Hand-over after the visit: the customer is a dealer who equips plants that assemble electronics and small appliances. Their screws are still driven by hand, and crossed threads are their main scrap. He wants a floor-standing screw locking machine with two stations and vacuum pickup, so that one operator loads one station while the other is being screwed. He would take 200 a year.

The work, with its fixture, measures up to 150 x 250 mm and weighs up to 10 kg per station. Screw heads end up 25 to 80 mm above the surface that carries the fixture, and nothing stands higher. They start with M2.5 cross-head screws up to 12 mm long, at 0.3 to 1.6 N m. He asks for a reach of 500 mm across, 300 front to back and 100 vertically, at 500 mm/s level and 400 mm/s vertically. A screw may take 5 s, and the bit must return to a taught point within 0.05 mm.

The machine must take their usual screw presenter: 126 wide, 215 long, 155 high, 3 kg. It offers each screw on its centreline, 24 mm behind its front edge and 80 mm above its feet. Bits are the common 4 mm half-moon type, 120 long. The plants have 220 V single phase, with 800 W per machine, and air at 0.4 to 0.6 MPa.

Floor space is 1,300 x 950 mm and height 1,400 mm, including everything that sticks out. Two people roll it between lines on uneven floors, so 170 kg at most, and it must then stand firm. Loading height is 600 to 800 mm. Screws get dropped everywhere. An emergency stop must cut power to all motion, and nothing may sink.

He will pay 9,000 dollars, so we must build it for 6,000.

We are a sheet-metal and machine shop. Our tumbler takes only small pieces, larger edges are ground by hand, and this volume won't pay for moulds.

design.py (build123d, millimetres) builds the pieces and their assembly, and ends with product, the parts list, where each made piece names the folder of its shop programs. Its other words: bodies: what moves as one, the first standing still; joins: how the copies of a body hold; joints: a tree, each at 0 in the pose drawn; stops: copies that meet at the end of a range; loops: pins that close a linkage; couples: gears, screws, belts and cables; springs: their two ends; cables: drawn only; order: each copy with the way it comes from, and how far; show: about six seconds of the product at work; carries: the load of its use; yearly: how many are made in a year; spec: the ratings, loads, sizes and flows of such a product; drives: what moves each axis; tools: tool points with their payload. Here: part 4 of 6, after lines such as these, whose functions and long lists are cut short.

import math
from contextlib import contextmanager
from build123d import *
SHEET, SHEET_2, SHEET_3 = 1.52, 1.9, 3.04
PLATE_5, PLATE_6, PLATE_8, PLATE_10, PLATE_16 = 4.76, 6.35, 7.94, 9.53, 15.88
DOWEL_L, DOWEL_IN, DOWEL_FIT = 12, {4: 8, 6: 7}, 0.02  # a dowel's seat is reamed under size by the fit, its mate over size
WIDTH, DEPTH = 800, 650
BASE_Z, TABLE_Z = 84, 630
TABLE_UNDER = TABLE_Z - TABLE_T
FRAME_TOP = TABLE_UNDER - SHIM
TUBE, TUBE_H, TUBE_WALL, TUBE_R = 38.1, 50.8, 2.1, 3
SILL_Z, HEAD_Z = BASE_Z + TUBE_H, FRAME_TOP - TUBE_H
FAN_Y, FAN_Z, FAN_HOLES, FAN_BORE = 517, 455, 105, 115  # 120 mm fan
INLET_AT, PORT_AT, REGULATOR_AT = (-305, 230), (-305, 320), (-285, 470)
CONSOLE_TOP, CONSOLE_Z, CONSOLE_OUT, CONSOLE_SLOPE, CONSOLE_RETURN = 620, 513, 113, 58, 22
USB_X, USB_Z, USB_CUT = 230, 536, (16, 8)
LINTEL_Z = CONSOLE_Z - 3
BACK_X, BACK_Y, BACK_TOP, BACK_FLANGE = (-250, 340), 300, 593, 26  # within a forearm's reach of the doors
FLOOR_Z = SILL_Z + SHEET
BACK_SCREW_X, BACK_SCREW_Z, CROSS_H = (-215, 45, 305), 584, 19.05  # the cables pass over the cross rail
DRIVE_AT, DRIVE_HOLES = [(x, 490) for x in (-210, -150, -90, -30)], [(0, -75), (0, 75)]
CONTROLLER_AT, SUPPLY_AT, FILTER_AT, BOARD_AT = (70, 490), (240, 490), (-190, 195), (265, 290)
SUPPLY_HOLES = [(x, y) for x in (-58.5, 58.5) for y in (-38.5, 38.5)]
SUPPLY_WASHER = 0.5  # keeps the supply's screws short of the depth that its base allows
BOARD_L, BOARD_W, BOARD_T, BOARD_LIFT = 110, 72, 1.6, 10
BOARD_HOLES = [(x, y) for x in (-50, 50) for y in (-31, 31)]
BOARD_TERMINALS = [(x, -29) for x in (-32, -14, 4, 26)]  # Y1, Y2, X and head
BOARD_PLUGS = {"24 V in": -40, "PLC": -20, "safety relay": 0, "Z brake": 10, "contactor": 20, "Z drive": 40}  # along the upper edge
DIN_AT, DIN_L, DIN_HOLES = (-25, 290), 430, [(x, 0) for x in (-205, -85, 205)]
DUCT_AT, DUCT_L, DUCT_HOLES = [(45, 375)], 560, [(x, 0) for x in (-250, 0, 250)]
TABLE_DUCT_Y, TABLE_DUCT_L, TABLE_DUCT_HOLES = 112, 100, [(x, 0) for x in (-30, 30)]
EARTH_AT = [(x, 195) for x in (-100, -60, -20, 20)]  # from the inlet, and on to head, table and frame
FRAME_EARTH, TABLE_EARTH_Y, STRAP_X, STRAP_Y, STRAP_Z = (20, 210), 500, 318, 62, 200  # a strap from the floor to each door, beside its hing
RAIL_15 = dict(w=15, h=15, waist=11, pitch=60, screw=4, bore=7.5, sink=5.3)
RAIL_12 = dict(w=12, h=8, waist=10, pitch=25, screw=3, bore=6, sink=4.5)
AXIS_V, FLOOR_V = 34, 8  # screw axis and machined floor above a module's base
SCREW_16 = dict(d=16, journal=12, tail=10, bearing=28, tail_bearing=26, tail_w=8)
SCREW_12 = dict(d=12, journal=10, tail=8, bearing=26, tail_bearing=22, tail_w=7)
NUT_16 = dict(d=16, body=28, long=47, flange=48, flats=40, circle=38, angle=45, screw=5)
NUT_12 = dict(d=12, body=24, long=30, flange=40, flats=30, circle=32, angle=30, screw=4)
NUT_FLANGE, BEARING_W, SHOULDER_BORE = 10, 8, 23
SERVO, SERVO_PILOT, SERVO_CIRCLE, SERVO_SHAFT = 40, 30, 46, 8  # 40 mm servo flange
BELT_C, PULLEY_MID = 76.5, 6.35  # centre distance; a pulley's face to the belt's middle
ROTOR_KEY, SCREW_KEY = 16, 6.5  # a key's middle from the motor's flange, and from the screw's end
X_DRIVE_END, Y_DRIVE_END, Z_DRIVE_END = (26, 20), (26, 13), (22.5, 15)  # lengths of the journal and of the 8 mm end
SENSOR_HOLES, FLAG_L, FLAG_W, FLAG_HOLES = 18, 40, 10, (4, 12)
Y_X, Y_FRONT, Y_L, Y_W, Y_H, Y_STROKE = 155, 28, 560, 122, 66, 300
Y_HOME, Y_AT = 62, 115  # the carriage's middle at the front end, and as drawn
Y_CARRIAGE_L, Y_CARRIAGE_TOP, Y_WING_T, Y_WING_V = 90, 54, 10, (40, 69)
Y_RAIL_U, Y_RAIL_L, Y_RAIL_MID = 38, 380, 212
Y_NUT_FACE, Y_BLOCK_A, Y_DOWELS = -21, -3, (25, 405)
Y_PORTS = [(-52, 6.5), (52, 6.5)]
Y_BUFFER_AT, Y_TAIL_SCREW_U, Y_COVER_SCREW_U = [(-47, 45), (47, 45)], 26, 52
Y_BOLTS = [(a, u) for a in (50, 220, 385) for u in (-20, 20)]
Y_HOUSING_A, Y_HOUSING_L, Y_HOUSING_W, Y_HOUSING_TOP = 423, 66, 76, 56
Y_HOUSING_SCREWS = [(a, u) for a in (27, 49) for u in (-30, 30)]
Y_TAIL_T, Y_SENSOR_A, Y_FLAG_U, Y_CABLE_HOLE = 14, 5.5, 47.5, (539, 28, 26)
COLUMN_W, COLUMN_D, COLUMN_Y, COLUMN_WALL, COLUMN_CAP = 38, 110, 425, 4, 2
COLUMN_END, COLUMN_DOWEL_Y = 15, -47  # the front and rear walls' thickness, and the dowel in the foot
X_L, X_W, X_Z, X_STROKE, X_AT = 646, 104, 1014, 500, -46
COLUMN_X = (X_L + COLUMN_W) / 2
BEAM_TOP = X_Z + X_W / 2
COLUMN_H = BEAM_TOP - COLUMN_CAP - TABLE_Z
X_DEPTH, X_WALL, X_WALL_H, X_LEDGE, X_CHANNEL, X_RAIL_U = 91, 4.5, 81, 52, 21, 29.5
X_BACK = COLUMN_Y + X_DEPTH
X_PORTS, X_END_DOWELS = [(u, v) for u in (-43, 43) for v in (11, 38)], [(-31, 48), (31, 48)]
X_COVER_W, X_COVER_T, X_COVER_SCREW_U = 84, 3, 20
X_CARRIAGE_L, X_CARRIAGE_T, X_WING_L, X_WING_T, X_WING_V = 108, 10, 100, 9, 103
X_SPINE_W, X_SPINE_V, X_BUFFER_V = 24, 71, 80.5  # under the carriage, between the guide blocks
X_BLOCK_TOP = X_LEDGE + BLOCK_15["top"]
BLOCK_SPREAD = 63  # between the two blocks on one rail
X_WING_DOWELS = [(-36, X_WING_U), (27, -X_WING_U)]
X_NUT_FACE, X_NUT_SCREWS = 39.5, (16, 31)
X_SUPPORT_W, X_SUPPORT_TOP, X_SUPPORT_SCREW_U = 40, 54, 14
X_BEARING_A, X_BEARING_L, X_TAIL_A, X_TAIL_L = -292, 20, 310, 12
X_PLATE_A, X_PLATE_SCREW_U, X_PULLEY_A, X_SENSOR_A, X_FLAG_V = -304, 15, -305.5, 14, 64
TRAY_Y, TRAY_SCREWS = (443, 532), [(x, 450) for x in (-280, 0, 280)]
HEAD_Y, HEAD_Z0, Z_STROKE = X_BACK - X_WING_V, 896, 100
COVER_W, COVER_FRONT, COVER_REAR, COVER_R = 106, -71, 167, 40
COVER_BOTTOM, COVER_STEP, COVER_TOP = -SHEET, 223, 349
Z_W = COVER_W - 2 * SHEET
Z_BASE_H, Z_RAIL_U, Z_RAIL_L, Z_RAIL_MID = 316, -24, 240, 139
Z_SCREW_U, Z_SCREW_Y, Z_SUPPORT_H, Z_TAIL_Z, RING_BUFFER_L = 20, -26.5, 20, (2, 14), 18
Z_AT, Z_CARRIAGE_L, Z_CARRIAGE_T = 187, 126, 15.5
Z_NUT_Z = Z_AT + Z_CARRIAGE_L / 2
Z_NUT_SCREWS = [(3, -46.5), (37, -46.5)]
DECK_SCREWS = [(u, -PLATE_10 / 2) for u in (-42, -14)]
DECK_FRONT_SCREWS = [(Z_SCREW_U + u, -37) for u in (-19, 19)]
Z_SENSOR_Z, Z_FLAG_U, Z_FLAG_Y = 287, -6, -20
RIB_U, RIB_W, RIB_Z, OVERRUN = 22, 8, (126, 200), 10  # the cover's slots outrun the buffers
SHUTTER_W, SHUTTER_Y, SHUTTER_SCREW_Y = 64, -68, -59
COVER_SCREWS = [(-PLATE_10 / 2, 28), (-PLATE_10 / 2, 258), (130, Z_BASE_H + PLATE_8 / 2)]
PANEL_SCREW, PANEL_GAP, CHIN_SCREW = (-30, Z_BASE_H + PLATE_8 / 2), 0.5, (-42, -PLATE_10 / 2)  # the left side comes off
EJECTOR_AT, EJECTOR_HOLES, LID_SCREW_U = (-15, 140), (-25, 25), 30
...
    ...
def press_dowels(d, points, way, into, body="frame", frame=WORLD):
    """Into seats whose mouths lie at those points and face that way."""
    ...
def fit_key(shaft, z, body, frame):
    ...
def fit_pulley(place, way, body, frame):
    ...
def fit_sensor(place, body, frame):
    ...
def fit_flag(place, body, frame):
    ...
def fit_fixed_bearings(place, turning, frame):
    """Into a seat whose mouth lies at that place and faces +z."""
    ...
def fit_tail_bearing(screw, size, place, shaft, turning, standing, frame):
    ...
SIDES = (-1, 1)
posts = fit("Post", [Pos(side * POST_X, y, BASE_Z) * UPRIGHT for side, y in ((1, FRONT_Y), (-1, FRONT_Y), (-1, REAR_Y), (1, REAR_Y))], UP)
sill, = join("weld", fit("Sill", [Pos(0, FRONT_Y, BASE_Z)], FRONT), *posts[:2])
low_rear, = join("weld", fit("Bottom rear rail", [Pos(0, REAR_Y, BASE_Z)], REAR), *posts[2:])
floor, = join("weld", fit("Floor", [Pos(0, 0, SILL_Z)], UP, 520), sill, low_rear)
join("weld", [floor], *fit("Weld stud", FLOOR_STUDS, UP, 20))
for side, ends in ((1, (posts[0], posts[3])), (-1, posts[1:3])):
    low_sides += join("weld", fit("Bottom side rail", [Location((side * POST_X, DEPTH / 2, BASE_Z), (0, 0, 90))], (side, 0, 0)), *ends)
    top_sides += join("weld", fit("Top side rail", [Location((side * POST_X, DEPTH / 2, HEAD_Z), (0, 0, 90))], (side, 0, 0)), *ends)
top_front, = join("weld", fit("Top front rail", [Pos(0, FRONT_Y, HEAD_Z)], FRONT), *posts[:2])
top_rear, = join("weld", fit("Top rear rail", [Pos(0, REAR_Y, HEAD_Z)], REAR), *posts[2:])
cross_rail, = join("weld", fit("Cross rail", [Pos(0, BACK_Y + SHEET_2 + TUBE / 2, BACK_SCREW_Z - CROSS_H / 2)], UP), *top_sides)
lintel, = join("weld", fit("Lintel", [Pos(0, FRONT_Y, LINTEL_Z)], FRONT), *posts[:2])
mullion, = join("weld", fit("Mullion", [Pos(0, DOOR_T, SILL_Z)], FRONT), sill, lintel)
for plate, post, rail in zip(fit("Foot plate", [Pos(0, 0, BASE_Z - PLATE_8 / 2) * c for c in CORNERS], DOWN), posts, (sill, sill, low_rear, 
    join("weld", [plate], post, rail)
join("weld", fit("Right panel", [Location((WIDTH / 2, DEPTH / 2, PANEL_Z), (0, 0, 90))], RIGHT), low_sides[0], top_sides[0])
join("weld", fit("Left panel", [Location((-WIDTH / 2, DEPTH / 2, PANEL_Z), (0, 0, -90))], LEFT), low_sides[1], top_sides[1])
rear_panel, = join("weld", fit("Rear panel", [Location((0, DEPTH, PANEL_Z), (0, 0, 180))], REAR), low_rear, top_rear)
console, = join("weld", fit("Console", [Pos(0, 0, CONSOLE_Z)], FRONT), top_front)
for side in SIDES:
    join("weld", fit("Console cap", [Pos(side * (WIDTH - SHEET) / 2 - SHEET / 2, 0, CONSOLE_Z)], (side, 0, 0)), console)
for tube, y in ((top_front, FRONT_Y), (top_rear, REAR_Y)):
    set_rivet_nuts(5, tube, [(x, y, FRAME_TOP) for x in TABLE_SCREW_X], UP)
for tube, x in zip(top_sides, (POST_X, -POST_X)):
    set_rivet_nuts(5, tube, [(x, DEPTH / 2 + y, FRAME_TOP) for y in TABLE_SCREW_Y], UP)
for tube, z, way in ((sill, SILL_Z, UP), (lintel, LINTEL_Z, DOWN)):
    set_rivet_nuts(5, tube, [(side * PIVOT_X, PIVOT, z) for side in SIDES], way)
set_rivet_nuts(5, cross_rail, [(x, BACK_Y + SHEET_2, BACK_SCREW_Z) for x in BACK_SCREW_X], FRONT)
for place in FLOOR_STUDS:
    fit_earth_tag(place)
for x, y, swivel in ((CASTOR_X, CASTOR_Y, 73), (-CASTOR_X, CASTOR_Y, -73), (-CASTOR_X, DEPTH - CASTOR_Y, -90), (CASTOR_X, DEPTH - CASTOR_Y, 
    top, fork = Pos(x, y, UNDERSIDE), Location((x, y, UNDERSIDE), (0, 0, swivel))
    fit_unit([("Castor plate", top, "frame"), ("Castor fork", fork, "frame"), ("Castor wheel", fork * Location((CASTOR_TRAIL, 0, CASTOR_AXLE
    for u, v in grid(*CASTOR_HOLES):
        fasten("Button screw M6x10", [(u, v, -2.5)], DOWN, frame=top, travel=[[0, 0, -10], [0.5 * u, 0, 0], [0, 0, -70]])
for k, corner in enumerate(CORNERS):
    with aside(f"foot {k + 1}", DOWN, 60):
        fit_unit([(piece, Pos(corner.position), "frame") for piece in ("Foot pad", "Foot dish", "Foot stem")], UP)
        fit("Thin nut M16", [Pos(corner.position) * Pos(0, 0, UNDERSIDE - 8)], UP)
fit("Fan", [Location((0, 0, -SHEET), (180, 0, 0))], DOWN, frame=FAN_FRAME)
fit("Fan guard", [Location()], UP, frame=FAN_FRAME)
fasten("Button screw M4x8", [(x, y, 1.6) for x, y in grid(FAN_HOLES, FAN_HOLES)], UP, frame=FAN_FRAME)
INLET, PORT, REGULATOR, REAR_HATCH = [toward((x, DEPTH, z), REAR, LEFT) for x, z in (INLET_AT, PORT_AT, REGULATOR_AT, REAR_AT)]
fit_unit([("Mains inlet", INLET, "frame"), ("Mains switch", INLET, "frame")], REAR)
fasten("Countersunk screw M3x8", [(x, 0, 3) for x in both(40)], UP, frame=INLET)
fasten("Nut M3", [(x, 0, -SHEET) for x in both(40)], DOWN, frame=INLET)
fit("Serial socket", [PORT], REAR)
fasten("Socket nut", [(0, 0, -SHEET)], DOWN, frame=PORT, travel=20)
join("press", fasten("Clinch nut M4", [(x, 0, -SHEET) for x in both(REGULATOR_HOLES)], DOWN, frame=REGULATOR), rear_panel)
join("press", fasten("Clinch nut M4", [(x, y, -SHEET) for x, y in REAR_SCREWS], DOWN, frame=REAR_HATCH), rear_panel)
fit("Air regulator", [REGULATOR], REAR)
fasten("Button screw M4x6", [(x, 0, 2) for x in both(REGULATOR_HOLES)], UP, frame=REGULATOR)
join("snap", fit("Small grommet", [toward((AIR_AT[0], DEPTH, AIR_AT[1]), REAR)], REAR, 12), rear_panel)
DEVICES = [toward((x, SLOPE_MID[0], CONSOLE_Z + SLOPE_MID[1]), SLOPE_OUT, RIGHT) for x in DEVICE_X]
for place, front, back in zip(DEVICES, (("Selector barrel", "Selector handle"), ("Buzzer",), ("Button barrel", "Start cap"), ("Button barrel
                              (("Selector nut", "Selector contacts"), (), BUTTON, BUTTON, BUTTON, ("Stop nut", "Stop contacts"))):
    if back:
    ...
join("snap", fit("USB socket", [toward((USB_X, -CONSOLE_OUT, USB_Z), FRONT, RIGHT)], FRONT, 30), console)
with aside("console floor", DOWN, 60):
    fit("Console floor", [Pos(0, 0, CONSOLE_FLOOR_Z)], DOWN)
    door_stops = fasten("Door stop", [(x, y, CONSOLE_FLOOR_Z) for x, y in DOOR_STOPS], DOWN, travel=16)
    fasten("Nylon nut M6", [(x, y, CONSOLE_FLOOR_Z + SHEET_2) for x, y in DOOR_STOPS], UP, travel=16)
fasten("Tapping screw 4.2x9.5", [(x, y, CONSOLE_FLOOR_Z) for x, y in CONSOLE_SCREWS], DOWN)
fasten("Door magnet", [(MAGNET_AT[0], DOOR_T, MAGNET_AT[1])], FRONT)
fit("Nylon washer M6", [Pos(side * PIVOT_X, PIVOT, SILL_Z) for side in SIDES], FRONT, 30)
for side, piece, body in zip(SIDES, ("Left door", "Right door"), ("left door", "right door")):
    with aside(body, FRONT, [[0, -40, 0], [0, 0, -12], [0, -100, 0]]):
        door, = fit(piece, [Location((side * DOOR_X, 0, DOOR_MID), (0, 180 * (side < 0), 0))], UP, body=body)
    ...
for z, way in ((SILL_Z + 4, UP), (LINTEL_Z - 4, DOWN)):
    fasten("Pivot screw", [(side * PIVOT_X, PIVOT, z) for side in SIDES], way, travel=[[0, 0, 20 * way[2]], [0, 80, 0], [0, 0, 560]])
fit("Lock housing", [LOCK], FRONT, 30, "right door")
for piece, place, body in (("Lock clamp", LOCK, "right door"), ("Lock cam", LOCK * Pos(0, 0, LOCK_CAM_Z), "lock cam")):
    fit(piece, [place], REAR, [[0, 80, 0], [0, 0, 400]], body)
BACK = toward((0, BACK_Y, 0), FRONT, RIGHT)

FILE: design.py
with aside("backplate", UP, [[0, -BACK_FLANGE - 4, 0], [0, 0, 520]]):
    backplate, = fit("Backplate", [Pos(0, BACK_Y, FLOOR_Z)], UP)
    standoffs = spread([BOARD_AT], BOARD_HOLES)
    join("press", fit("Standoff M3x10", [Pos(x, z, -SHEET_2) for x, z in standoffs], DOWN, 15, frame=BACK), backplate)
    join("press", fasten("Clinch nut M4", [(x, z, -SHEET_2) for x, z in BACK_NUTS], DOWN, frame=BACK), backplate)
    fit("Interface board", [Pos(*BOARD_AT, BOARD_LIFT - SHEET_2)], UP, frame=BACK)
    fasten("Button screw M3x6", [(x, z, BOARD_LIFT - SHEET_2 + BOARD_T) for x, z in standoffs], UP, frame=BACK)
    with aside("supply", UP, 40, BACK):
        fit("Supply plate", [Pos(*SUPPLY_AT)], UP, frame=BACK)
        fit_unit([(piece, Pos(*SUPPLY_AT, SHEET_2), "frame") for piece in ("Power supply", "Power supply cover")], UP, frame=BACK)
        fasten("Washer M3", [(x, z, 0) for x, z in spread([SUPPLY_AT], SUPPLY_HOLES)], DOWN, frame=BACK)
        fasten("Button screw M3x4", [(x, z, -SUPPLY_WASHER) for x, z in spread([SUPPLY_AT], SUPPLY_HOLES)], DOWN, frame=BACK)
    fit("Servo drive", [Pos(*at) for at in DRIVE_AT], UP, frame=BACK)
    fit("Driver controller", [Pos(*CONTROLLER_AT)], UP, frame=BACK)
    fasten("Cap screw M4x8", [(x, z, 3) for x, z in DRIVE_SCREWS], UP, frame=BACK)
    fit("Mains filter", [Pos(*FILTER_AT)], UP, frame=BACK)
    din_rail, = fit("Top-hat rail", [Pos(*DIN_AT)], UP, frame=BACK)
    fit("Wiring duct", [Pos(*at) for at in DUCT_AT], UP, frame=BACK)
    fit("Earth tag", [Pos(*at) for at in EARTH_AT], UP, frame=BACK)
    fasten("Button screw M4x6", [(x, z, seat) for points, seat in ((LUG_SCREWS, 1), (DUCT_SCREWS, 1.5), (SUPPLY_SCREWS, SHEET_2)) for x, z in points], UP, frame=BACK)
    DIN_X = {"Breaker": -200, "Contactor": -150, "Safety relay": -95, "PLC": 0, "Terminal row": 130}
    for piece, x in DIN_X.items():
        join("snap", fit(piece, [Pos(x, DIN_AT[1])], UP, frame=BACK), din_rail)
fasten("Button screw M5x12", [(x, BACK_Y, BACK_SCREW_Z) for x in BACK_SCREW_X], FRONT)
fasten("Tapping screw 4.2x9.5", [(x, y, FLOOR_Z + SHEET_2) for x, y in BACK_FOOT_SCREWS], UP, travel=[[0, 0, 60], [0, DEPTH - BACK_Y + 20, 0]])

# The gantry is built on the bench, pinned and bolted to the table, and lowered with it onto shims that level the welded frame
X_FRAME = toward((0, X_BACK, X_Z), FRONT, RIGHT)
X_CARRIAGE = X_FRAME * Pos(X_AT, 0, 0)
X_SHOULDER = X_BEARING_A + X_BEARING_L
X_SCREW_L = X_TAIL_A + 2 - X_SHOULDER
COLUMNS = [Pos(side * COLUMN_X, COLUMN_Y + COLUMN_D / 2, TABLE_Z) for side in SIDES]
fit("Table shim", [Pos(x, y, FRAME_TOP) for x, y in TABLE_SCREWS], UP, 10)
with aside("table", UP, 60):
    table, = fit("Table", [Pos(0, 0, TABLE_Z)], UP)
    press_dowels(6, [(x, y, TABLE_Z) for x, y in (GANTRY_DOWELS[0], *MODULE_DOWELS)], UP, table)
    join("press", fit("Diamond pin", [Pos(*GANTRY_DOWELS[1], TABLE_Z - DOWEL_IN[6])], UP, DOWEL_L + 4), table)
    join("snap", fit("Slot edging", [toward((x, COLUMN_Y + COLUMN_D / 2, TABLE_Z), FRONT, RIGHT) for x in (-COLUMN_X, COLUMN_X)], UP, 20), table)
    with aside("gantry", UP, 40):
        beam, = fit("X body", [Location()], UP, frame=X_FRAME)
        for side in SIDES:
            press_dowels(4, [(side * X_L / 2, u, v) for u, v in X_END_DOWELS], (side, 0, 0), beam, frame=X_FRAME)
        fit("X motor plate", [Pos(X_PLATE_A, 0, 0)], DOWN, frame=X_FRAME)
        fasten("Cap screw M5x16", [(a, u, FLOOR_V) for a, u in X_PLATE_SCREWS], UP, frame=X_FRAME)
        with aside("X drive", UP, 100, X_FRAME):
            spindle_at = toward((X_SHOULDER, 0, AXIS_V), RIGHT, UP)
            shaft, nut = fit_unit([("X ball screw", spindle_at, "X screw"), ("X ball nut", toward((X_AT + X_NUT_FACE, 0, AXIS_V), RIGHT, UP), "head")], UP, frame=X_FRAME)
            with aside("X nut holder", LEFT, 330, X_FRAME):
                fit("X nut block", [Location()], UP, body="head", frame=X_CARRIAGE)
                fit_flag(toward((X_NUT_END + sum(FLAG_HOLES), -SHEET / 2, X_FLAG_V), REAR, LEFT), "head", X_CARRIAGE)
            fasten("Button screw M5x20", [(X_NUT_FACE + NUT_FLANGE, u, AXIS_V + v) for u, v in nut_holes(NUT_16)], RIGHT, "head", X_CARRIAGE)
            fit_tail_bearing(SCREW_16, 6000, toward((X_SHOULDER + X_SCREW_L, 0, AXIS_V), RIGHT), shaft, "X screw", "frame", X_FRAME)
            fit("X tail block", [Pos(X_TAIL_A, 0, 0)], RIGHT, 25, frame=X_FRAME)
            with aside("X support", LEFT, 60, X_FRAME):
                fit("X bearing block", [Location((X_SHOULDER, 0, 0), (0, 0, 180))], UP, frame=X_FRAME)
                fit_fixed_bearings(toward((X_SHOULDER, 0, AXIS_V), RIGHT, REAR), "X screw", X_FRAME)
                fit_sensor(Pos(X_BEARING_A + X_SENSOR_A, 0, X_SUPPORT_TOP), "frame", X_FRAME)
            fit("Lock nut M12", [toward((X_SHOULDER - 2 * BEARING_W, 0, AXIS_V), LEFT)], LEFT, 40, "X screw", X_FRAME)
            fit_key(spindle_at, SCREW_KEY - sum(X_DRIVE_END), "X screw", X_FRAME)
            x_screw_pulley = fit_pulley(toward((X_PULLEY_A, 0, AXIS_V), LEFT, UP), LEFT, "X screw", X_FRAME)
        fasten("Cap screw M5x16", [(a, u, 0) for a, u in X_SUPPORT_SCREWS], DOWN, frame=X_FRAME)
        flange = toward((X_PLATE_A + PLATE_10, 0, X_MOTOR_V), LEFT, REAR)
        with aside("X motor", RIGHT, 45, X_FRAME):
            fit_servo("X", flange, RIGHT, "X rotor", "frame", X_FRAME)
            fit_key(flange, ROTOR_KEY, "X rotor", X_FRAME)
            x_motor_pulley = fit_pulley(toward((X_PULLEY_A, 0, X_MOTOR_V), LEFT, REAR), LEFT, "X rotor", X_FRAME)
        bolt_servo(flange, PLATE_10, "frame", X_FRAME)
        x_belt = copy_of("Belt", X_FRAME * toward((X_PULLEY_A - PULLEY_MID, 0, X_MOTOR_V), LEFT, UP))
        STEPS[-1].append({"put": [x_belt], "in_place": "wound"})  # an endless belt, slipped over the pulleys with the motor slid in
        fit("X belt guard", [Pos(X_PLATE_A, 0, 0)], DOWN, 90, frame=X_FRAME)
        for side in SIDES:
            fasten("Button screw M3x6", [(X_PLATE_A + PLATE_10 / 2, side * (X_PLATE_W / 2 + SHEET), X_MOTOR_V)], (0, side, 0), frame=X_FRAME)
        fit("X rail", [Pos(0, u, X_LEDGE) for u in (-X_RAIL_U, X_RAIL_U)], UP, frame=X_FRAME)
        fasten("Cap screw M4x16", [(a, u, X_LEDGE + RAIL_15["h"] - RAIL_15["sink"]) for a, u in X_RAIL_SCREWS], UP, frame=X_FRAME)
        for a in both(BLOCK_SPREAD):
            fit("X block", [Pos(a, u, X_LEDGE) for u in (-X_RAIL_U, X_RAIL_U)], RIGHT, 460, "head", X_CARRIAGE)
        with aside("X slide", UP, 60, X_FRAME):
            x_carriage, = fit("X carriage", [Location()], UP, body="head", frame=X_CARRIAGE)
            press_dowels(4, [(a, u, X_WING_V) for a, u in X_WING_DOWELS], UP, x_carriage, "head", X_CARRIAGE)
            for side in SIDES:
                fasten("X buffer", [(side * X_CARRIAGE_L / 2, 0, X_BUFFER_V)], (side, 0, 0), "head", X_CARRIAGE)
        fasten("Cap screw M4x10", [(a, u, X_BLOCK_TOP + X_CARRIAGE_T - 4.4) for a, u in X_BLOCK_SCREWS], UP, "head", X_CARRIAGE, 30)
        fasten("Cap screw M6x25", [(a, 0, X_BLOCK_TOP + X_CARRIAGE_T - 6.2) for a in X_NUT_SCREWS], UP, "head", X_CARRIAGE)
        columns = []
        for side, piece, place in zip(SIDES, ("Left column", "Right column"), COLUMNS):
            columns += fit(piece, [place], (side, 0, 0), 20)
            fasten("Cap screw M6x20", [(side * (X_L / 2 + COLUMN_WALL), u, v) for u, v in X_PORTS], (side, 0, 0), frame=X_FRAME, travel=60)
    fasten("Cap screw M8x30", [(x, y, TABLE_UNDER) for x, y in COLUMN_BOLTS], DOWN)
    fit("Table duct", [toward((Y_X, TABLE_DUCT_Y, TABLE_UNDER), DOWN, REAR)], DOWN)
    fit("Earth tag", [Pos(*TABLE_EARTH, TABLE_UNDER - 1)], DOWN)
    fasten("Button screw M4x8", [(x, y, TABLE_UNDER - 1.5) for x, y in TABLE_DUCT_SCREWS] + [(*TABLE_EARTH, TABLE_UNDER - 1)], DOWN, travel=50)
fasten("Countersunk screw M5x20", [(x, y, TABLE_Z) for x, y in TABLE_SCREWS], UP)
join("snap", fit("Table grommet", [Pos(*GROMMET_AT, TABLE_Z)], UP, 20), table)
for post, cap, place in zip(columns, ("Open column cap", "Column cap"), COLUMNS):
    join("press", fit(cap, [place * Pos(0, 0, COLUMN_H)], UP, 20), post)
SENSOR_Y = X_BACK - X_SENSOR_HOLE[0]
join("snap", fit("Column grommet", [toward((-X_L / 2, SENSOR_Y, X_Z), RIGHT)], RIGHT, [[10, 0, 0], [0, -80, 0]]), columns[0])
join("snap", fit("Slot grommet", [Pos(-COLUMN_X, COLUMN_Y + COLUMN_D, X_Z + sum(X_MOTOR_SLOT[:2]) / 2)], REAR, COLUMN_END + 8), columns[0])
fit("X cover", [Pos(0, 0, X_DEPTH)], UP, frame=X_FRAME)
fasten("Button screw M4x8", [(a, u, X_DEPTH + X_COVER_T) for a, u in grid(2 * COLUMN_X, 2 * X_COVER_SCREW_U)], UP, frame=X_FRAME)
fit("Chain tray", [Pos(0, 0, BEAM_TOP)], UP)
fasten("Button screw M4x6", [(x, y, BEAM_TOP + SHEET) for x, y in TRAY_SCREWS], UP)

# Y modules
Y_FRAMES = {name: toward((x, Y_START, TABLE_Z), UP, REAR) for name, x in (("Y1", -Y_X), ("Y2", Y_X))}
Y_SCREW_L = Y_HOUSING_A - Y_TAIL_T + 1
Y_MOTOR_A = Y_HOUSING_A + Y_HOUSING_L
for name, frame in Y_FRAMES.items():
    slide, turning = f"{name} carriage", f"{name} screw"
    fit("Y body", [Location()], UP, frame=frame)
    fasten("Button screw M6x16", [(a, u, FLOOR_V) for a, u in Y_BOLTS], UP, frame=frame)
    for u in (-Y_RAIL_U, Y_RAIL_U):
        rail = Pos(Y_RAIL_MID, u, FLOOR_V)
        fit("Y rail", [rail], UP, frame=frame)
        fasten("Cap screw M4x16", [(a, 0, RAIL_15["h"] - RAIL_15["sink"]) for a in rail_holes(Y_RAIL_L, RAIL_15)], UP, frame=frame * rail)
        fit("Y block", [Pos(Y_AT + Y_BLOCK_A, u, FLOOR_V)], LEFT, 170, slide, frame)
    carriage = frame * Pos(Y_AT, 0, 0)
    with aside(f"{name} drive", UP, 80):
        shaft, nut = fit_unit([("Y ball screw", toward((Y_HOUSING_A, 0, AXIS_V), LEFT), turning), ("Y ball nut", toward((Y_AT + Y_NUT_FACE, 0, AXIS_V), LEFT, UP), slide)], UP, frame=frame)
        with aside(f"{name} slide", RIGHT, 410, frame):
            fit("Y carriage", [Location()], UP, body=slide, frame=carriage)
            fit_flag(toward((Y_FLAG_A, Y_FLAG_U, Y_BLOCK_TOP), DOWN, RIGHT), slide, carriage)
            fasten("Y buffer", [(Y_CARRIAGE_L / 2, u, v) for u, v in Y_REAR_BUFFERS], RIGHT, slide, carriage)
        fasten("Cap screw M5x20", [(Y_NUT_FACE - NUT_FLANGE, u, AXIS_V + v) for u, v in nut_holes(NUT_16)], LEFT, slide, carriage)
        fit_tail_bearing(SCREW_16, 6000, toward((Y_HOUSING_A - Y_SCREW_L, 0, AXIS_V), LEFT), shaft, turning, "frame", frame)
        fit("Y tail block", [Location()], LEFT, 25, frame=frame)
        with aside(f"{name} housing", RIGHT, 60, frame):
            fit("Y drive housing", [Pos(Y_HOUSING_A, 0, 0)], UP, frame=frame)
            fit_fixed_bearings(toward((Y_HOUSING_A, 0, AXIS_V), LEFT, REAR), turning, frame)
            fit_sensor(toward((Y_HOUSING_A + Y_SENSOR_A, Y_HOUSING_W / 2, Y_BLOCK_TOP - SHEET / 2), REAR, RIGHT), "frame", frame)
        fit("Lock nut M12", [toward((Y_HOUSING_A + 2 * BEARING_W, 0, AXIS_V), RIGHT)], RIGHT, 60, turning, frame)
        hubs = toward((Y_MOTOR_A - 38, 0, AXIS_V), RIGHT, REAR)
        coupling = fit("Coupling", [hubs], RIGHT, 50, turning, frame)
        _, rotor, _ = fit_servo("Y", toward((Y_MOTOR_A, 0, AXIS_V), LEFT, UP), RIGHT, turning, "frame", frame)
        fasten("Cap screw M3x10", COUPLING_SCREWS, REAR, turning, frame * hubs, 30)
        join("clamp", coupling, shaft, rotor)
        fasten("Cap screw M4x10", [(Y_MOTOR_A + 5, u, AXIS_V + v) for u, v in SERVO_HOLES], RIGHT, frame=frame)
    fasten("Cap screw M4x16", [(a, u, Y_CARRIAGE_TOP - 6) for a, u in Y_BLOCK_SCREWS], UP, slide, carriage)
    fasten("Cap screw M5x25", [(Y_HOUSING_A + a, u, Y_HOUSING_TOP - 30) for a, u in Y_HOUSING_SCREWS], UP, frame=frame, travel=60)
    for end in (Location(), Location((Y_L, 0, 0), (0, 0, 180))):
        fit("Y end plate", [Location()], LEFT, 20, frame=frame * end)
        fasten("Cap screw M4x16", [(4.5 - PLATE_10, u, v) for u, v in Y_PORTS], LEFT, frame=frame * end)
    fasten("Cap screw M4x16", [(4.5 - PLATE_10, u, AXIS_V) for u in both(2 * Y_TAIL_SCREW_U)], LEFT, frame=frame)
    fit("Tapped buffer", [toward((0, u, v), RIGHT) for u, v in Y_BUFFER_AT], UP, 40, frame=frame)
    fasten("Cap screw M4x10", [(4.5 - PLATE_10, u, v) for u, v in Y_BUFFER_AT], LEFT, frame=frame)
    fit("Y cover", [Pos(0, 0, Y_H)], UP, frame=frame)
    fasten("Countersunk screw M3x10", [(a, u, Y_H) for a in (-PLATE_10 / 2, Y_L + PLATE_10 / 2) for u in both(2 * Y_COVER_SCREW_U)], UP, frame=frame)

# The Z axis is built and lined up on the bench, and hung on the X carriage's dowels as one
HEAD_FRAME = Pos(X_AT, HEAD_Y, HEAD_Z0)
Z_SHOULDER = Z_BASE_H - 2 * BEARING_W
Z_SCREW_L = Z_SHOULDER - Z_TAIL_Z[1] + 3
Z_PULLEY_Z, DECK_TOP = Z_BASE_H + 9, Z_BASE_H + PLATE_8
IN_HEAD, ON_Z = dict(body="head", frame=HEAD_FRAME), dict(body="Z carriage", frame=HEAD_FRAME)
with aside("Z axis", FRONT, 200):
    fit("Z base", [Location()], FRONT, **IN_HEAD)
    fit("Z rail", [toward((Z_RAIL_U, -PLATE_10, Z_RAIL_MID), FRONT, UP)], FRONT, **IN_HEAD)
    fasten("Cap screw M4x16", [(Z_RAIL_U, RAIL_15["sink"] - RAIL_15["h"] - PLATE_10, z) for z in Z_RAIL_SCREWS], FRONT, **IN_HEAD)
    for z in both(BLOCK_SPREAD):
        fit("Z block", [toward((Z_RAIL_U, -PLATE_10, Z_AT + z), FRONT, UP)], UP, 170, **ON_Z)
    fit_sensor(toward((Z_SENSOR_U, -PLATE_10, Z_SENSOR_Z), FRONT, UP), "head", HEAD_FRAME)
    with aside("Z drive", FRONT, 80):
        spindle_at = toward((Z_SCREW_U, Z_SCREW_Y, Z_SHOULDER), DOWN, RIGHT)
        shaft, nut = fit_unit([("Z ball screw", spindle_at, "Z screw"), ("Z ball nut", Pos(Z_SCREW_U, Z_SCREW_Y, Z_NUT_Z + PLATE_16), "Z carriage")], UP, frame=HEAD_FRAME)
        with aside("Z slide", DOWN, 290):
            z_carriage, = fit("Z carriage", [Location()], UP, **ON_Z)
            press_dowels(4, [(u, RIB_FRONT, TOOL_Z + z) for u, z in TOOL_DOWELS], FRONT, z_carriage, **ON_Z)
            fit("Z nut plate", [Pos(0, 0, Z_NUT_Z)], UP, **ON_Z)
            fasten("Cap screw M5x25", [(u, y, Z_NUT_Z + PLATE_16) for u, y in Z_NUT_SCREWS], UP, **ON_Z)
            fit_flag(toward((Z_FLAG_U, Z_FLAG_Y, Z_NUT_Z), LEFT, UP), "Z carriage", HEAD_FRAME)
            fasten("Stud buffer", [(Z_RAIL_U, Z_FRONT + Z_CARRIAGE_T / 2, Z_AT - Z_CARRIAGE_L / 2)], DOWN, **ON_Z)
        fasten("Cap screw M4x20", [(Z_SCREW_U + u, Z_SCREW_Y + y, Z_NUT_Z + PLATE_16 + NUT_FLANGE) for u, y in nut_holes(NUT_12)], UP, **ON_Z)
        fit_tail_bearing(SCREW_12, 608, toward((Z_SCREW_U, Z_SCREW_Y, Z_SHOULDER - Z_SCREW_L), DOWN), shaft, "Z screw", "head", HEAD_FRAME)
        fit("Z tail block", [Location()], DOWN, 25, **IN_HEAD)
        with aside("Z support", UP, 80):
            support, = fit("Z bearing block", [Pos(0, 0, Z_SUPPORT_Z)], UP, **IN_HEAD)
            join("glue", fit("Ring buffer", [Pos(Z_SCREW_U, Z_SCREW_Y, Z_SUPPORT_Z - RING_BUFFER_L)], DOWN, 10, **IN_HEAD), support)
            for k in range(2):
                fit_bearing(7000, Pos(Z_SCREW_U, Z_SCREW_Y, Z_SHOULDER + k * BEARING_W), UP, 25, "Z screw", "head", HEAD_FRAME)
        fit("Lock nut M10", [Pos(Z_SCREW_U, Z_SCREW_Y, Z_BASE_H)], UP, 35, "Z screw", HEAD_FRAME)
        fit_key(spindle_at, SCREW_KEY - sum(Z_DRIVE_END), "Z screw", HEAD_FRAME)
    fasten("Cap screw M4x12", [(u, -4.5, z) for u, z in Z_BACK_SCREWS], REAR, **IN_HEAD)
    fasten("Cap screw M4x16", [(u, Z_FRONT + 3.5, z) for u, z in Z_BLOCK_SCREWS], FRONT, **ON_Z, travel=40)
    with aside("deck", UP, 140):
        fit("Z deck", [Pos(0, 0, Z_BASE_H)], UP, **IN_HEAD)
        flange = Pos(Z_SCREW_U, Z_MOTOR_Y, Z_BASE_H)
        fit_servo("Z", flange, DOWN, "Z rotor", "head", HEAD_FRAME)
        fit_key(flange, ROTOR_KEY, "Z rotor", HEAD_FRAME)
        bolt_servo(flange, PLATE_8, **IN_HEAD)
        fit("Earth tag", [Pos(*DECK_EARTH, Z_BASE_H - 1)], DOWN, **IN_HEAD)
        fasten("Button screw M4x8", [(*DECK_EARTH, Z_BASE_H - 1)], DOWN, **IN_HEAD)
        fit("Ejector", [Pos(*EJECTOR_AT, Z_BASE_H)], DOWN, **IN_HEAD)
        fasten("Cap screw M4x16", [(EJECTOR_AT[0] + u, EJECTOR_AT[1], DECK_TOP) for u in EJECTOR_HOLES], UP, **IN_HEAD)
    fasten("Cap screw M5x16", [(u, y, DECK_TOP) for u, y in DECK_SCREWS], UP, **IN_HEAD)
    fasten("Cap screw M4x16", [(u, y, DECK_TOP) for u, y in DECK_FRONT_SCREWS], UP, **IN_HEAD)
    z_screw_pulley = fit_pulley(Pos(Z_SCREW_U, Z_SCREW_Y, Z_PULLEY_Z), UP, "Z screw", HEAD_FRAME)
    z_motor_pulley = fit_pulley(Pos(Z_SCREW_U, Z_MOTOR_Y, Z_PULLEY_Z), UP, "Z rotor", HEAD_FRAME)
    z_belt = copy_of("Belt", HEAD_FRAME * toward((Z_SCREW_U, Z_SCREW_Y, Z_PULLEY_Z + PULLEY_MID), UP, REAR), "head")
    STEPS[-1].append({"put": [z_belt], "in_place": "wound"})  # an endless belt, slipped over the pulleys with the motor slid in
fasten("Cap screw M4x14", [(u, 4.5 - PLATE_10, z) for u, z in Z_WING_SCREWS], FRONT, **IN_HEAD, travel=70)
fit("Slot shutter", [Pos(0, 0, RIB_Z[1])], FRONT, 30, **ON_Z)
fasten("Button screw M3x6", [(u, SHUTTER_SCREW_Y, RIB_Z[1] + SHEET) for u in (-RIB_U, RIB_U)], UP, **ON_Z)

# Head cover
SHELF, HATCH = Pos(SHELF_X, CHAIN_Y, SHELF_TOP), HEAD_FRAME * Pos(0, HATCH_Y, COVER_TOP)
with aside("head cover", FRONT, 260):
    cover, = fit("Head front", [Location()], UP, **IN_HEAD)
    join("press", fasten("Clinch nut M3", [(u, y, -SHEET) for u, y in grid(*HATCH_HOLES)], DOWN, "head", HATCH), cover)
    right_side, = join("weld", fit("Head right side", [Pos(Z_W / 2, 0, 0)], RIGHT, **IN_HEAD), cover)
    shelf, = join("weld", fit("Chain shelf", [SHELF], RIGHT, 30, "head"), right_side)
    join("press", fasten("Clinch nut M3", [(x, y, -SHEET_2) for x, y in SHELF_END_SCREWS], DOWN, "head", SHELF), shelf)
fasten("Button screw M3x6", [(COVER_W / 2, y, z) for y, z in COVER_SCREWS], RIGHT, **IN_HEAD)
fasten("Button screw M3x6", [(*CHIN_SCREW, COVER_BOTTOM)], DOWN, **IN_HEAD)
join("snap", fit("Window grommet", [SHELF], RIGHT, 45, "head"), right_side)
left_side, = fit("Head left side", [Pos(-COVER_W / 2, 0, 0)], LEFT, **IN_HEAD)
fasten("Button screw M3x6", [(-COVER_W / 2, y, z) for y, z in COVER_SCREWS + [PANEL_SCREW]], LEFT, **IN_HEAD)
join("snap", fit("Head grommet", [toward((-COVER_W / 2, LEAD_Y, z), LEFT) for z in LEAD_Z], LEFT, 12, **IN_HEAD), left_side)
fit("Head lid", [Location()], REAR, 100, **IN_HEAD)
fasten("Button screw M3x6", [(u, COVER_REAR, Z_BASE_H + PLATE_8 / 2) for u in both(2 * LID_SCREW_U)], REAR, **IN_HEAD)
fit("Head hatch", [HATCH], UP, 20, "head")
fasten("Button screw M3x6", [(u, y, SHEET) for u, y in grid(*HATCH_HOLES)], UP, "head", HATCH)

# Tool
TOOL = HEAD_FRAME * Pos(0, TOOL_Y, TOOL_Z)
ON_TOOL, ON_NOZZLE, ON_DRIVER = [dict(body=body, frame=TOOL) for body in ("Z carriage", "nozzle", "driver")]
SPRINGS, FLOAT_STOPS = [], []

with aside("tool", FRONT, 80):
    fit("Tool plate", [Location()], UP, **ON_TOOL)
    fit("Float rail", [toward((0, 0, STAGE_RAIL_L / 2), FRONT, UP)], FRONT, 30, **ON_TOOL)
    fasten("Cap screw M3x8", [(0, RAIL_12["sink"] - RAIL_12["h"], z) for z in STAGE_RAIL_SCREWS], FRONT, **ON_TOOL)
    stages = (("nozzle", "nozzle", "Nozzle bracket", "Nozzle spring", NOZZLE_SPRING, NOZZLE_FLOAT), ("float", "driver", "Driver bracket", "Float spring", FLOAT_SPRING, FLOAT))
    for (axis, body, piece, spring, sizes, stroke), z, rest, ears, bar in zip(stages, STAGE_Z, REST_Z, EAR_Z, BAR_Z):
        pad, _ = fasten("Rest pad", [(u, y, rest) for u, y in SPRINGS_AT], UP, **ON_TOOL)
        fit("Float block", [toward((0, 0, z), FRONT, UP)], UP, TOOL_H, body, TOOL)
        bracket, = fit(piece, [Location()], FRONT, 30, body, TOOL)
        fasten("Cap screw M3x6", [(u, BRACKET_FRONT + 3.2, z + at) for u, at in STAGE_SCREWS], FRONT, body, TOOL)
        for u, y in SPRINGS_AT:
            seat = ears[1] - POCKET
            name, = fit(spring, [Pos(u, y, seat)], UP, 40, **ON_TOOL)
            SPRINGS.append({"copy": name, "from": [body, point_of(TOOL, u, y, seat)], "to": ["Z carriage", point_of(TOOL, u, y, seat + sizes["fitted"])]})
        stop_bar, = fit("Stop bar", [Pos(0, 0, bar)], UP, [[0, 0, LEG_L + 1], [0, -40, 0]], **ON_TOOL)
        fasten("Cap screw M3x10", [(u, PLATE_6 - 3.2, bar + BAR_H / 2) for u in both(2 * BAR_SCREW_U)], REAR, **ON_TOOL)
        FLOAT_STOPS += [{"joint": axis, "at": at, "between": [bracket, other]} for at, other in ((0, pad), (stroke, stop_bar))]
    PROBE = toward((-FLANGE_U, SPRING_Y, PROBE_Z), LEFT)
    fit("Float sensor", [PROBE], LEFT, 15, **ON_TOOL)
    fit("Thin nut M5x0.5", [PROBE * Pos(0, 0, FLANGE_T)], LEFT, PROBE_L, **ON_TOOL)
fasten("Cap screw M4x16", [(u, 0, z) for u in (-RIB_U, RIB_U) for z in TOOL_SCREWS], FRONT, **ON_TOOL)
DRIVER_SEAT, SLEEVE_SEAT = Pos(0, BIT_Y, SHELF_Z + SHELF_T), Pos(0, BIT_Y, FOOT_Z)
*_, spindle = fit_unit([(piece, DRIVER_SEAT, "driver") for piece in ("Driver gear head", "Driver motor", "Driver cap", "Driver socket", "Driver plug")] + [("Driver spindle", DRIVER_SEAT, "spindle")], UP, 80, TOOL)
fasten("Cap screw M4x20", [(u, BIT_Y + y, SHELF_Z) for u, y in grid(DRIVER_HOLES, DRIVER_HOLES)], DOWN, **ON_DRIVER)
with aside("nozzle", DOWN, 40):
    fit("Vacuum sleeve", [SLEEVE_SEAT], UP, **ON_NOZZLE)
    fit("Nozzle", [SLEEVE_SEAT * Pos(0, 0, -SLEEVE_L)], DOWN, 20, **ON_NOZZLE)
    STRAIGHT, ANGLED = [toward((side * (SLEEVE_D / 2 - 1), BIT_Y, FOOT_Z - SLEEVE_PORT), (side, 0, 0), REAR) for side in SIDES]
    fit("Push-in fitting", [STRAIGHT], LEFT, 12, **ON_NOZZLE)
    fit("Push-in elbow", [ANGLED], RIGHT, 12, **ON_NOZZLE)
fit("Thin nut M10x1", [SLEEVE_SEAT * Pos(0, 0, FOOT_T)], UP, 12, **ON_NOZZLE)  # tightened once the bit has centred the sleeve
join("snap", fit("Bit", [DRIVER_SEAT * Pos(0, 0, CHUCK_END + BIT_GRIP)], DOWN, BIT_L + 10, "spindle", TOOL), spindle)
FILTER_SEAT = Pos(-TOOL_W / 2, FILTER_Y, SHELF_Z + SHELF_T / 2)
fit("Vacuum filter", [FILTER_SEAT], LEFT, 20, **ON_DRIVER)
fasten("Button screw M3x6", [(-2, 0, 0)], LEFT, "driver", TOOL * FILTER_SEAT)


# Cable chain
def link_headings(x):
    """The heading of each link with the X slide at x: the bend moves half as far, and opens until the upper run is level."""
    bend, turn = LOWER_LINKS + x / 2 / LINK, LINK_TURN
    for _ in range(40):
        headings = [min(max(turn * (k + 0.5 - bend), 0), 180) for k in range(LOWER_LINKS + BEND_LINKS + UPPER_LINKS)]
        turn *= LINK * sum(math.sin(math.radians(h)) for h in headings) / CHAIN_RISE
        bend += (CHAIN_END_X + x - CHAIN_X) / LINK / 2 - sum(math.cos(math.radians(h)) for h in headings) / 2
    return [round(h, 6) for h in headings]


def link_bends(x):
    headings = link_headings(x)
    return [after - before for before, after in zip([0] + headings, headings)]


LINKS = [Pos(CHAIN_X, CHAIN_Y, CHAIN_Z) * Rot(0, -link_bends(0)[0], 0)]
for turn in link_bends(0)[1:] + [0]:
    LINKS.append(LINKS[-1] * Pos(LINK, 0, 0) * Rot(0, -turn, 0))
LINK_BODIES = ["frame"] * RESTING_LINKS + [f"link {k + 1}" for k in range(RESTING_LINKS, len(LINKS) - 1)] + ["head"]
chain = [copy_of("Chain fixed end", LINKS[0])] + [copy_of("Chain link", place, body) for place, body in zip(LINKS[:-1], LINK_BODIES)] + [copy_of("Chain moving end", LINKS[-1], "head")]
with aside("chain", RIGHT, 700):
    for name in chain:
        STEPS[-1].append({"put": [name], "in_place": "opened"})  # sold clipped together; each link's cheeks spring over the pins of the last
fit("Cable clamp", [Pos(CHAIN_X - CLAMP_SCREW[0], CHAIN_Y, BEAM_TOP + SHEET)], UP, 30)
fasten("Button screw M3x8", [(x, y, BEAM_TOP + SHEET + 2.5) for x, y in TRAY_END_SCREWS], UP, travel=30)
fasten("Button screw M3x6", [(x, y, 2.5) for x, y in SHELF_END_SCREWS], UP, "head", SHELF, 30)
STEPS[-1].append({"put": join("tie", [copy_of("Cable tie", SHELF * Pos(9, 0, 0), "head")], shelf), "in_place": "tied"})

# Presenter
STAND = Pos(0, STAND_Y, 0)
STAND_TOP, BASE_TOP = STAND_Z + PLATE_8, TABLE_Z + PLATE_10
fit("Stand base", [Pos(0, 0, TABLE_Z)], UP, frame=STAND)
fasten("Cap screw M6x16", [(x, y, BASE_TOP) for x, y in STAND_BOLTS], UP, frame=STAND)
fasten("Threaded rod M6x100", [(x, y, STAND_TOP + 6.5) for x, y in STAND_RODS], UP, frame=STAND, travel=40)
for z in (BASE_TOP, STAND_Z - 5.2):
    fasten("Nut M6", [(x, y, z) for x, y in STAND_RODS], UP, frame=STAND, travel=80)
END_EDGES, SIDE_EDGES = [[STAND * Rot(0, 0, turn) * Pos(0, -size / 2, STAND_Z) for turn in turns] for size, turns in ((STAND_L, (0, 180)), (STAND_W, (90, 270)))]
with aside("stand plate", UP, 25):
    fit("Stand plate", [Pos(0, 0, STAND_Z)], UP, frame=STAND)
    for piece, screws, edges in (("End clip", END_CLIP_SCREWS, END_EDGES), ("Side clip", SIDE_CLIP_SCREWS, SIDE_EDGES)):
        for edge in edges:
            fit(piece, [Location()], FRONT, 10, frame=edge)
            fasten("Button screw M3x8", [(x, -SHEET_3, PLATE_8 / 2) for x in screws], FRONT, frame=edge)
fasten("Nut M6", [(x, y, STAND_TOP) for x, y in STAND_RODS], UP, frame=STAND)
PRESENTER = Pos(0, PICK_Y - PICK_BACK, STAND_TOP)
presenter = [(piece, PRESENTER, "frame") for piece in ("Presenter case", "Presenter display", "Presenter escapement")]
presenter += [("Presenter button", PRESENTER * toward((x, 0, 23), FRONT), "frame") for x in (-28, 0, 28)]
fit_unit(presenter, REAR, [[0, 0, 15], [0, 320, 0]])
for jacks, play, edges in ((END_JACKS, END_PLAY, END_EDGES), (SIDE_JACKS, SIDE_PLAY, SIDE_EDGES)):
    for edge in edges:
        fasten(f"Set screw M3x{3 + play}", [(x, -3, JACK_Z) for x in jacks], FRONT, frame=edge)

ARM_ROOT = Pos(ARM_X, ARM_Y, ARM_Z)
set_rivet_nuts(6, columns[1], [(ARM_X - PLATE_8, ARM_Y + y, ARM_Z + z) for y, z in ARM_PLATE_SCREWS], RIGHT)
with aside("arm", RIGHT, 40):
    fit("Arm plate", [ARM_ROOT], UP)
    fit("Upper arm", [ARM_ROOT], RIGHT, 20)
    fasten("Countersunk screw M6x20", [(-PLATE_8, 0, z) for z in ARM_SCREWS], LEFT, frame=ARM_ROOT)
fasten("Cap screw M6x25", [(0, y, z) for y, z in ARM_PLATE_SCREWS], RIGHT, frame=ARM_ROOT)
with aside("screen", DOWN, 40):
    forearm, = fit("Forearm", [Location((YOKE_FRAME * Pos(0, YOKE_REAR, -YOKE_DROP)).position, (0, 0, FOREARM_ANGLE))], UP)
    press_dowels(4, [(ELBOW_X - ELBOW_PIN, ARM_Y, ARM_Z - ARM / 2)], UP, forearm)
    fit("Yoke", [YOKE_FRAME], way_of(YOKE_FRAME, FRONT), 20)
    fasten("Cap screw M6x16", [(0, YOKE_REAR - SHEET_3, z - YOKE_DROP) for z in ARM_SCREWS], FRONT, frame=YOKE_FRAME)
    with aside("screen box", FRONT, 80, YOKE_FRAME):
        box, = fit("Screen box", [BOX_FRAME], UP)
        PANEL = BOX_FRAME * Pos(0, 0, PANEL_UP)
        fit_unit([("Touch panel", Location(), "frame"), ("Touch glass", Location(), "frame")], FRONT, 40, PANEL)
        fit("Panel clamp", [Rot(0, turn, 0) * Pos(x, 0, (PANEL_CUT[1] - 1) / 2) for turn in (0, 180) for x in both(120)], REAR, 70, frame=PANEL)
        with aside("screen lid", REAR, 60, BOX_FRAME):
            lid, = fit("Screen lid", [BOX_FRAME], UP)
            for side in SIDES:
                join("press", fasten("Clinch nut M6", [(side * (BOX_W / 2 - 2 * SHEET), BOX_D / 2, 0)], (-side, 0, 0), frame=BOX_FRAME), lid)
            join("snap", fit("Small grommet", [toward((LID_GLAND[0], BOX_D, LID_GLAND[1]), REAR)], REAR, 12, frame=BOX_FRAME), lid)
    for side in SIDES:
        fasten("Button screw M6x12", [(side * (BOX_W / 2 + SHEET_3), 0, 0)], (side, 0, 0), frame=YOKE_FRAME)
fasten("Cap screw M8x75", [(ELBOW_X, ARM_Y, ARM_Z + ARM / 2)], UP)
fasten("Nylon nut M8", [(ELBOW_X, ARM_Y, ARM_Z - 1.5 * ARM)], DOWN, travel=20)

# The rear hatch goes on when all cables are laid
fit("Rear hatch", [REAR_HATCH], REAR, 20)
fasten("Button screw M4x6", [(x, y, SHEET) for x, y in REAR_SCREWS], UP, frame=REAR_HATCH)

# ---------------------------------------------------------------- cables and tubes
# 220 V AC, 4 A: inlet with its T6.3 A fuse and switch, filter, C10 breaker; from there the 24 V supply and the contactor.
# 220 V AC behind the contactor: four servo drives (0.9 A, 2.8 A peak, 0.75 mm2) and the driver controller (48 V, 3 A to the driver).
# 24 V DC, 6.5 A: PLC 0.4 A, touchscreen 0.4 A, presenter 0.4 A, fan 0.3 A, Z brake 0.3 A, contactor coil 0.15 A, safety relay 0.1 A, valve, buzzer and sensors 0.2 A.
# Each servo has a power cable and an encoder cable to its own drive, which the PLC steps; the Z brake has a cable to the interface board.
# Home sensors, the float sensor, the vacuum switch and the valve end in plugs on the interface board, which passes them to the PLC.
# The float sensor halts Z before the driver's float goes solid; the travel limits are the PLC's, with buffers behind them.
# Earth: from the inlet to the backplate; from there a wire each, on a screw or stud of its own, to frame, table and the head's deck; a strap to each door.
# Selector, buzzer and start buttons have two cores each, to their PLC terminal and to the common row.
# The stop button's two contacts are the safety relay's two channels. The relay drops out and stays out until the reset button is pressed
# and let go, with the contactor's mirror contact closed. Of the two contacts that open at once, one switches the presenter's 24 V; the other
# tells the PLC, which stops the driver, brakes the axes and has the Z drive close its brake. The two delayed contacts feed the drives' safe
# torque off inputs, and the second also the coils of contactor and Z brake. The reset goes on to the PLC.
# The brake opens only while the Z drive's brake output asks for it.
# The work area has no guard.
# Air, 0.4 to 0.6 MPa: regulator, chain, ejector in the head; vacuum from there through the filter to the sleeve.
CABLES = []
POWER, SIGNAL, EARTH, AIR, VACUUM = "black rubber", "grey plastic", "#7fb61e plastic", "black plastic", "white plastic"


def stop(body, point, way):
    return [body, [round(v, 2) for v in point], [round(v, 4) for v in way.normalized()]]


def laid(d, corners, body="frame", frame=WORLD):
    """Straight runs between the corners, with bends of a little over three diameters."""
    points = [(frame * Pos(*corner)).position for corner in corners]
    runs = [b - a for a, b in zip(points, points[1:])]
    stops = [stop(body, points[0], runs[0])]
    for corner, before, after in zip(points[1:], runs, runs[1:]):
        reach = 3.15 * d * math.tan(math.radians(before.get_angle(after)) / 2)
        stops += [stop(body, corner - before.normalized() * reach, before), stop(body, corner + after.normalized() * reach, after)]
    return stops + [stop(body, points[-1], runs[-1])]


def hung(before, points, after):
    """A free loop through (body, point), between two stops."""
    spots = [Vector(*before[1])] + [Vector(*point) for _, point in points] + [Vector(*after[1])]
    return [stop(body, spots[k + 1], spots[k + 2] - spots[k]) for k, (body, _) in enumerate(points)]


def cable(d, finish, stops):
    CABLES.append({"d": d, "finish": finish, "through": stops})


def wire(d, finish, *corners):
    cable(d, finish, laid(d, corners))


def on_back(x, z, height):
    return (x, BACK_Y - height, z)


def through_duct(finish, height, start, end, lane=0):
    """From one unit on the backplate through the duct to another."""
    wire(4, finish, *[on_back(x, z, height) for x, z in (start, (start[0], DUCT_AT[0][1] + lane), (end[0], DUCT_AT[0][1] + lane), end)])


# Mains and 24 V on the backplate
DRIVE_FOOT, DRIVE_PLUG = DRIVE_AT[0][1] - 68, BACK_Y - 150
MOTOR_Z, CONTROL_Z, ENCODER_Z = [DRIVE_AT[0][1] + z for z in (-42, 0, 34)]
DRIVE_X = {axis: x - 7 for axis, (x, _) in zip(("X", "Z", "Y1", "Y2"), DRIVE_AT)}
PLC_FRONT, BOARD_FRONT = BACK_Y - 57.4, BACK_Y - 13
OVER_RAIL = BACK_SCREW_Z + CROSS_H / 2 + 4  # the lowest run of cables over the cross rail
wire(6, POWER, (-301, 618, 240), (-301, 560, 240), (-295, 480, 195), on_back(-295, 195, 15), on_back(-221, 195, 15))
wire(3, EARTH, (-305, 618, 218.5), (-305, 570, 218.5), (-305, 500, 150), on_back(-305, 150, 10), on_back(-100, 150, 10), on_back(-100, 190, 2.5))
wire(6, POWER, on_back(-200, 220, 20), on_back(-200, 249, 20))
through_duct(POWER, 14, (-195, 331), (-155, 329))
through_duct(POWER, 19 + SHEET_2, (-215, 331), (305, 443.7))
wire(4, POWER, *[on_back(x, z, 30) for x, z in ((-145, 251), (-145, 232), (-115, 232), (-115, 375), (-215, 375), (-215, DRIVE_FOOT))])
DRIVE_LOOPS = ((-195, -155), (-135, -95), (-75, -35), (-15, 25))
for x, next_x in DRIVE_LOOPS:
    through_duct(POWER, 36, (x, DRIVE_FOOT), (next_x, DRIVE_FOOT))
wire(4, "red plastic", *[on_back(x, z, 13 + SHEET_2) for x, z in ((317.5, 500), (338, 500), (338, 375), (145, 375), (145, 313))])
through_duct("red plastic", 30, (105, 313), (65, 335))
PLUGS = {name: (BOARD_AT[0] + x, BOARD_AT[1] + 33) for name, x in BOARD_PLUGS.items()}
through_duct("red plastic", 13, (165, 313), PLUGS["24 V in"], -5)
through_duct(SIGNAL, 13, (45, 335), PLUGS["PLC"], 5)
wire(4, "red plastic", on_back(125, 313, 25), on_back(125, 368, 25), on_back(350, 368, 25), (379, FAN_Y, 368), (379, FAN_Y, FAN_Z - 59.5))
wire(5, SIGNAL, (PORT_AT[0], DEPTH - 12, PORT_AT[1]), on_back(*PORT_AT, 135), on_back(-62, 254, 135), (-62, PLC_FRONT, 254))
for k, x in enumerate(DRIVE_X.values()):
    wire(4, SIGNAL, (16 * k - 70, PLC_FRONT, 326), on_back(16 * k - 70, 326, 190 + 6 * k), on_back(x, CONTROL_Z, 190 + 6 * k), (x, DRIVE_PLUG, CONTROL_Z))
wire(4, SIGNAL, (46, PLC_FRONT, 326), on_back(46, 326, 110), on_back(63, CONTROL_Z, 110), on_back(63, CONTROL_Z, 80))

# The stop circuit
RELAY, CONTACTOR_COIL = (DIN_X["Safety relay"], 340), (-135, 329)
RELAY_INPUTS = [on_back(RELAY[0] + x, 250, 79.8) for x in (-8.4, -2.8, 2.8, 8.4)]
through_duct("red plastic", 20, (105, 313), RELAY, -7)  # 24 V, and back through a contact to the presenter's terminal
through_duct("red plastic", 13, RELAY, PLUGS["safety relay"], -10)
through_duct(SIGNAL, 14, CONTACTOR_COIL, PLUGS["contactor"], 9.5)
through_duct(SIGNAL, 26, CONTACTOR_COIL, RELAY, -7)  # the mirror contact
through_duct(SIGNAL, 35, RELAY, (-55, 335), -7)
wire(4, SIGNAL, on_back(*RELAY, 31), on_back(RELAY[0], DRIVE_FOOT, 31))  # safe torque off, looped from drive to drive
for x, next_x in DRIVE_LOOPS[:3]:
    through_duct(SIGNAL, 26, (x, DRIVE_FOOT), (next_x, DRIVE_FOOT), 7)
through_duct(SIGNAL, 17, (-155, DRIVE_FOOT), PLUGS["Z drive"], 5)

# Earth wires
TAGS = [on_back(x, z - 4.5, 1) for x, z in EARTH_AT]
table_tag, frame_tag = (TABLE_EARTH[0] - 4.5, TABLE_EARTH[1], TABLE_UNDER - 1), (FRAME_EARTH[0], FRAME_EARTH[1] + 4.5, FLOOR_Z + 2)
wire(3, EARTH, TAGS[2], on_back(TAGS[2][0], 165, 25), on_back(-280, 165, 25), (-280, 520, 165), (-280, 520, 604), (-175, table_tag[1], 612), table_tag)
wire(3, EARTH, TAGS[3], on_back(TAGS[3][0], 150, 25), frame_tag)
for side, door in zip(SIDES, ("left door", "right door")):
    on_floor = stop("frame", (side * (STRAP_X - 4.5), STRAP_Y, FLOOR_Z + 2), Vector(-side, 0, 1))
    on_door = stop(door, (side * STRAP_X, SHEET + 2, STRAP_Z + 4.5), Vector(0, -1, -2))
    loop = [("frame", (side * (STRAP_X - 26), STRAP_Y + 4, STRAP_Z - 10)), (door, (side * (STRAP_X - 18), 40, STRAP_Z + 50))]
    cable(3, EARTH, [on_floor] + hung(on_floor, loop, on_door) + [on_door])

# Console
GAP_Z = (LINTEL_Z + TUBE + HEAD_Z) / 2  # between lintel and top rail


def from_gap(x, lift, lane, end):
    """The corners from between lintel and top rail, along the duct under the table, down to a terminal on the backplate."""
    across, level, drop = Y_X - 9 + 3 * lane, 594 + 1.5 * lift, BACK_Y - 120 + 2.5 * lane + lift
    return [(x, -10, GAP_Z + lift), (x, 52 + lift, GAP_Z + lift), (across, 52 + lift, level), (across, drop, level), (across, drop, end[2] + 30), (end[0], drop, end[2]), end]


def from_console(finish, terminal, lift, lane, end):
    """One core from a device's terminal."""
    x, y, z = terminal.position
    wire(2, finish, (x, y, z), (x, y + 6, z - 6), *from_gap(x, lift, lane, end))


CONSOLE_ENDS = [(8 * k - 46, PLC_FRONT, 254) for k in range(4)] + [on_back(RELAY[0] + 8.4, 330, 79.8)]
for k, (place, (y, z), end) in enumerate(zip(DEVICES, ((13.5, -47), (6, -42), *[(13.5, -47)] * 3), CONSOLE_ENDS)):
    from_console(SIGNAL, place * Pos(0, y, z), 3, k, end)
    from_console("blue plastic", place * Pos(0, -y, z), -3, k, on_back(138 + 5.7 * k, 272, 33.6))
for (x, y), end in zip(grid(10, 27), RELAY_INPUTS):
    from_console("red plastic", DEVICES[-1] * Pos(x, y, -47), math.copysign(3, y), 5 + (x > 0), end)
wire(3, SIGNAL, (USB_X + 4, 22 - CONSOLE_OUT, USB_Z), (USB_X + 4, -76, USB_Z), (USB_X + 30, -66, USB_Z - 4), *from_gap(USB_X + 30, 0, 3, (20, PLC_FRONT, 254)))


def to_drive(axis, z, height, level):
    """The corners from a drive's plug up under the table."""
    x = DRIVE_X[axis] + (5 if z == MOTOR_Z else -5)
    return [(x, DRIVE_PLUG, z), on_back(x, z, height), on_back(x, level, height)]


def to_board(k, level):
    """The corners from one of the board's plugs up under the table."""
    x, z = spread([BOARD_AT], BOARD_TERMINALS)[k]
    return [(x, BOARD_FRONT, z), on_back(x, z, 55 + 6 * k), on_back(x, level, 55 + 6 * k)]


# Y modules and presenter
for k, (name, frame) in enumerate(Y_FRAMES.items()):
    for a, z, height, level in ((-7, MOTOR_Z, 222, OVER_RAIL), (7, ENCODER_Z, 174, OVER_RAIL + 5)):
        x, socket_y, socket_z = point_of(frame, Y_CABLE_HOLE[0] + a, 27, AXIS_V - 7)
        wire(5, POWER, *to_drive(name, z, height, level), (x, socket_y, level), (x, socket_y, socket_z))
    a = Y_CABLE_HOLE[0]
    sensor = [point_of(frame, *p) for p in ((a, 36.5, -21), (a, 36.5, 12), (a - 29, 44, 22), (Y_HOUSING_A + 30, 40, 35), (Y_HOUSING_A + Y_SENSOR_A + 3.5, 40, 35))]
    riser = to_board(k, sensor[0][2])
    wire(3, SIGNAL, *riser, (riser[-1][0], 430, riser[-1][2]), *sensor)
wire(5, POWER, on_back(125, 272, 33.6), on_back(125, 272, 130), on_back(125, OVER_RAIL, 130), (*GROMMET_AT, OVER_RAIL), (*GROMMET_AT, 730), (0, PICK_Y - PICK_BACK + PRESENTER_L, 730))

# X motor and sensor, down the left column
X_SOCKETS = X_BACK - X_MOTOR_V + SERVO / 2 + 12
for x, z, height, lane, level, slot_z in ((-252, MOTOR_Z, 222, 470, OVER_RAIL, X_Z), (-236, ENCODER_Z, 174, 462, OVER_RAIL + 5, X_Z - 16)):
    back = X_SOCKETS + 18 + (X_Z - slot_z) / 2
    wire(5, POWER, *to_drive("X", z, height, level), (-COLUMN_X, lane, level), (-COLUMN_X, lane, slot_z), (-COLUMN_X, back, slot_z), (x, back, X_Z), (x, X_SOCKETS, X_Z))
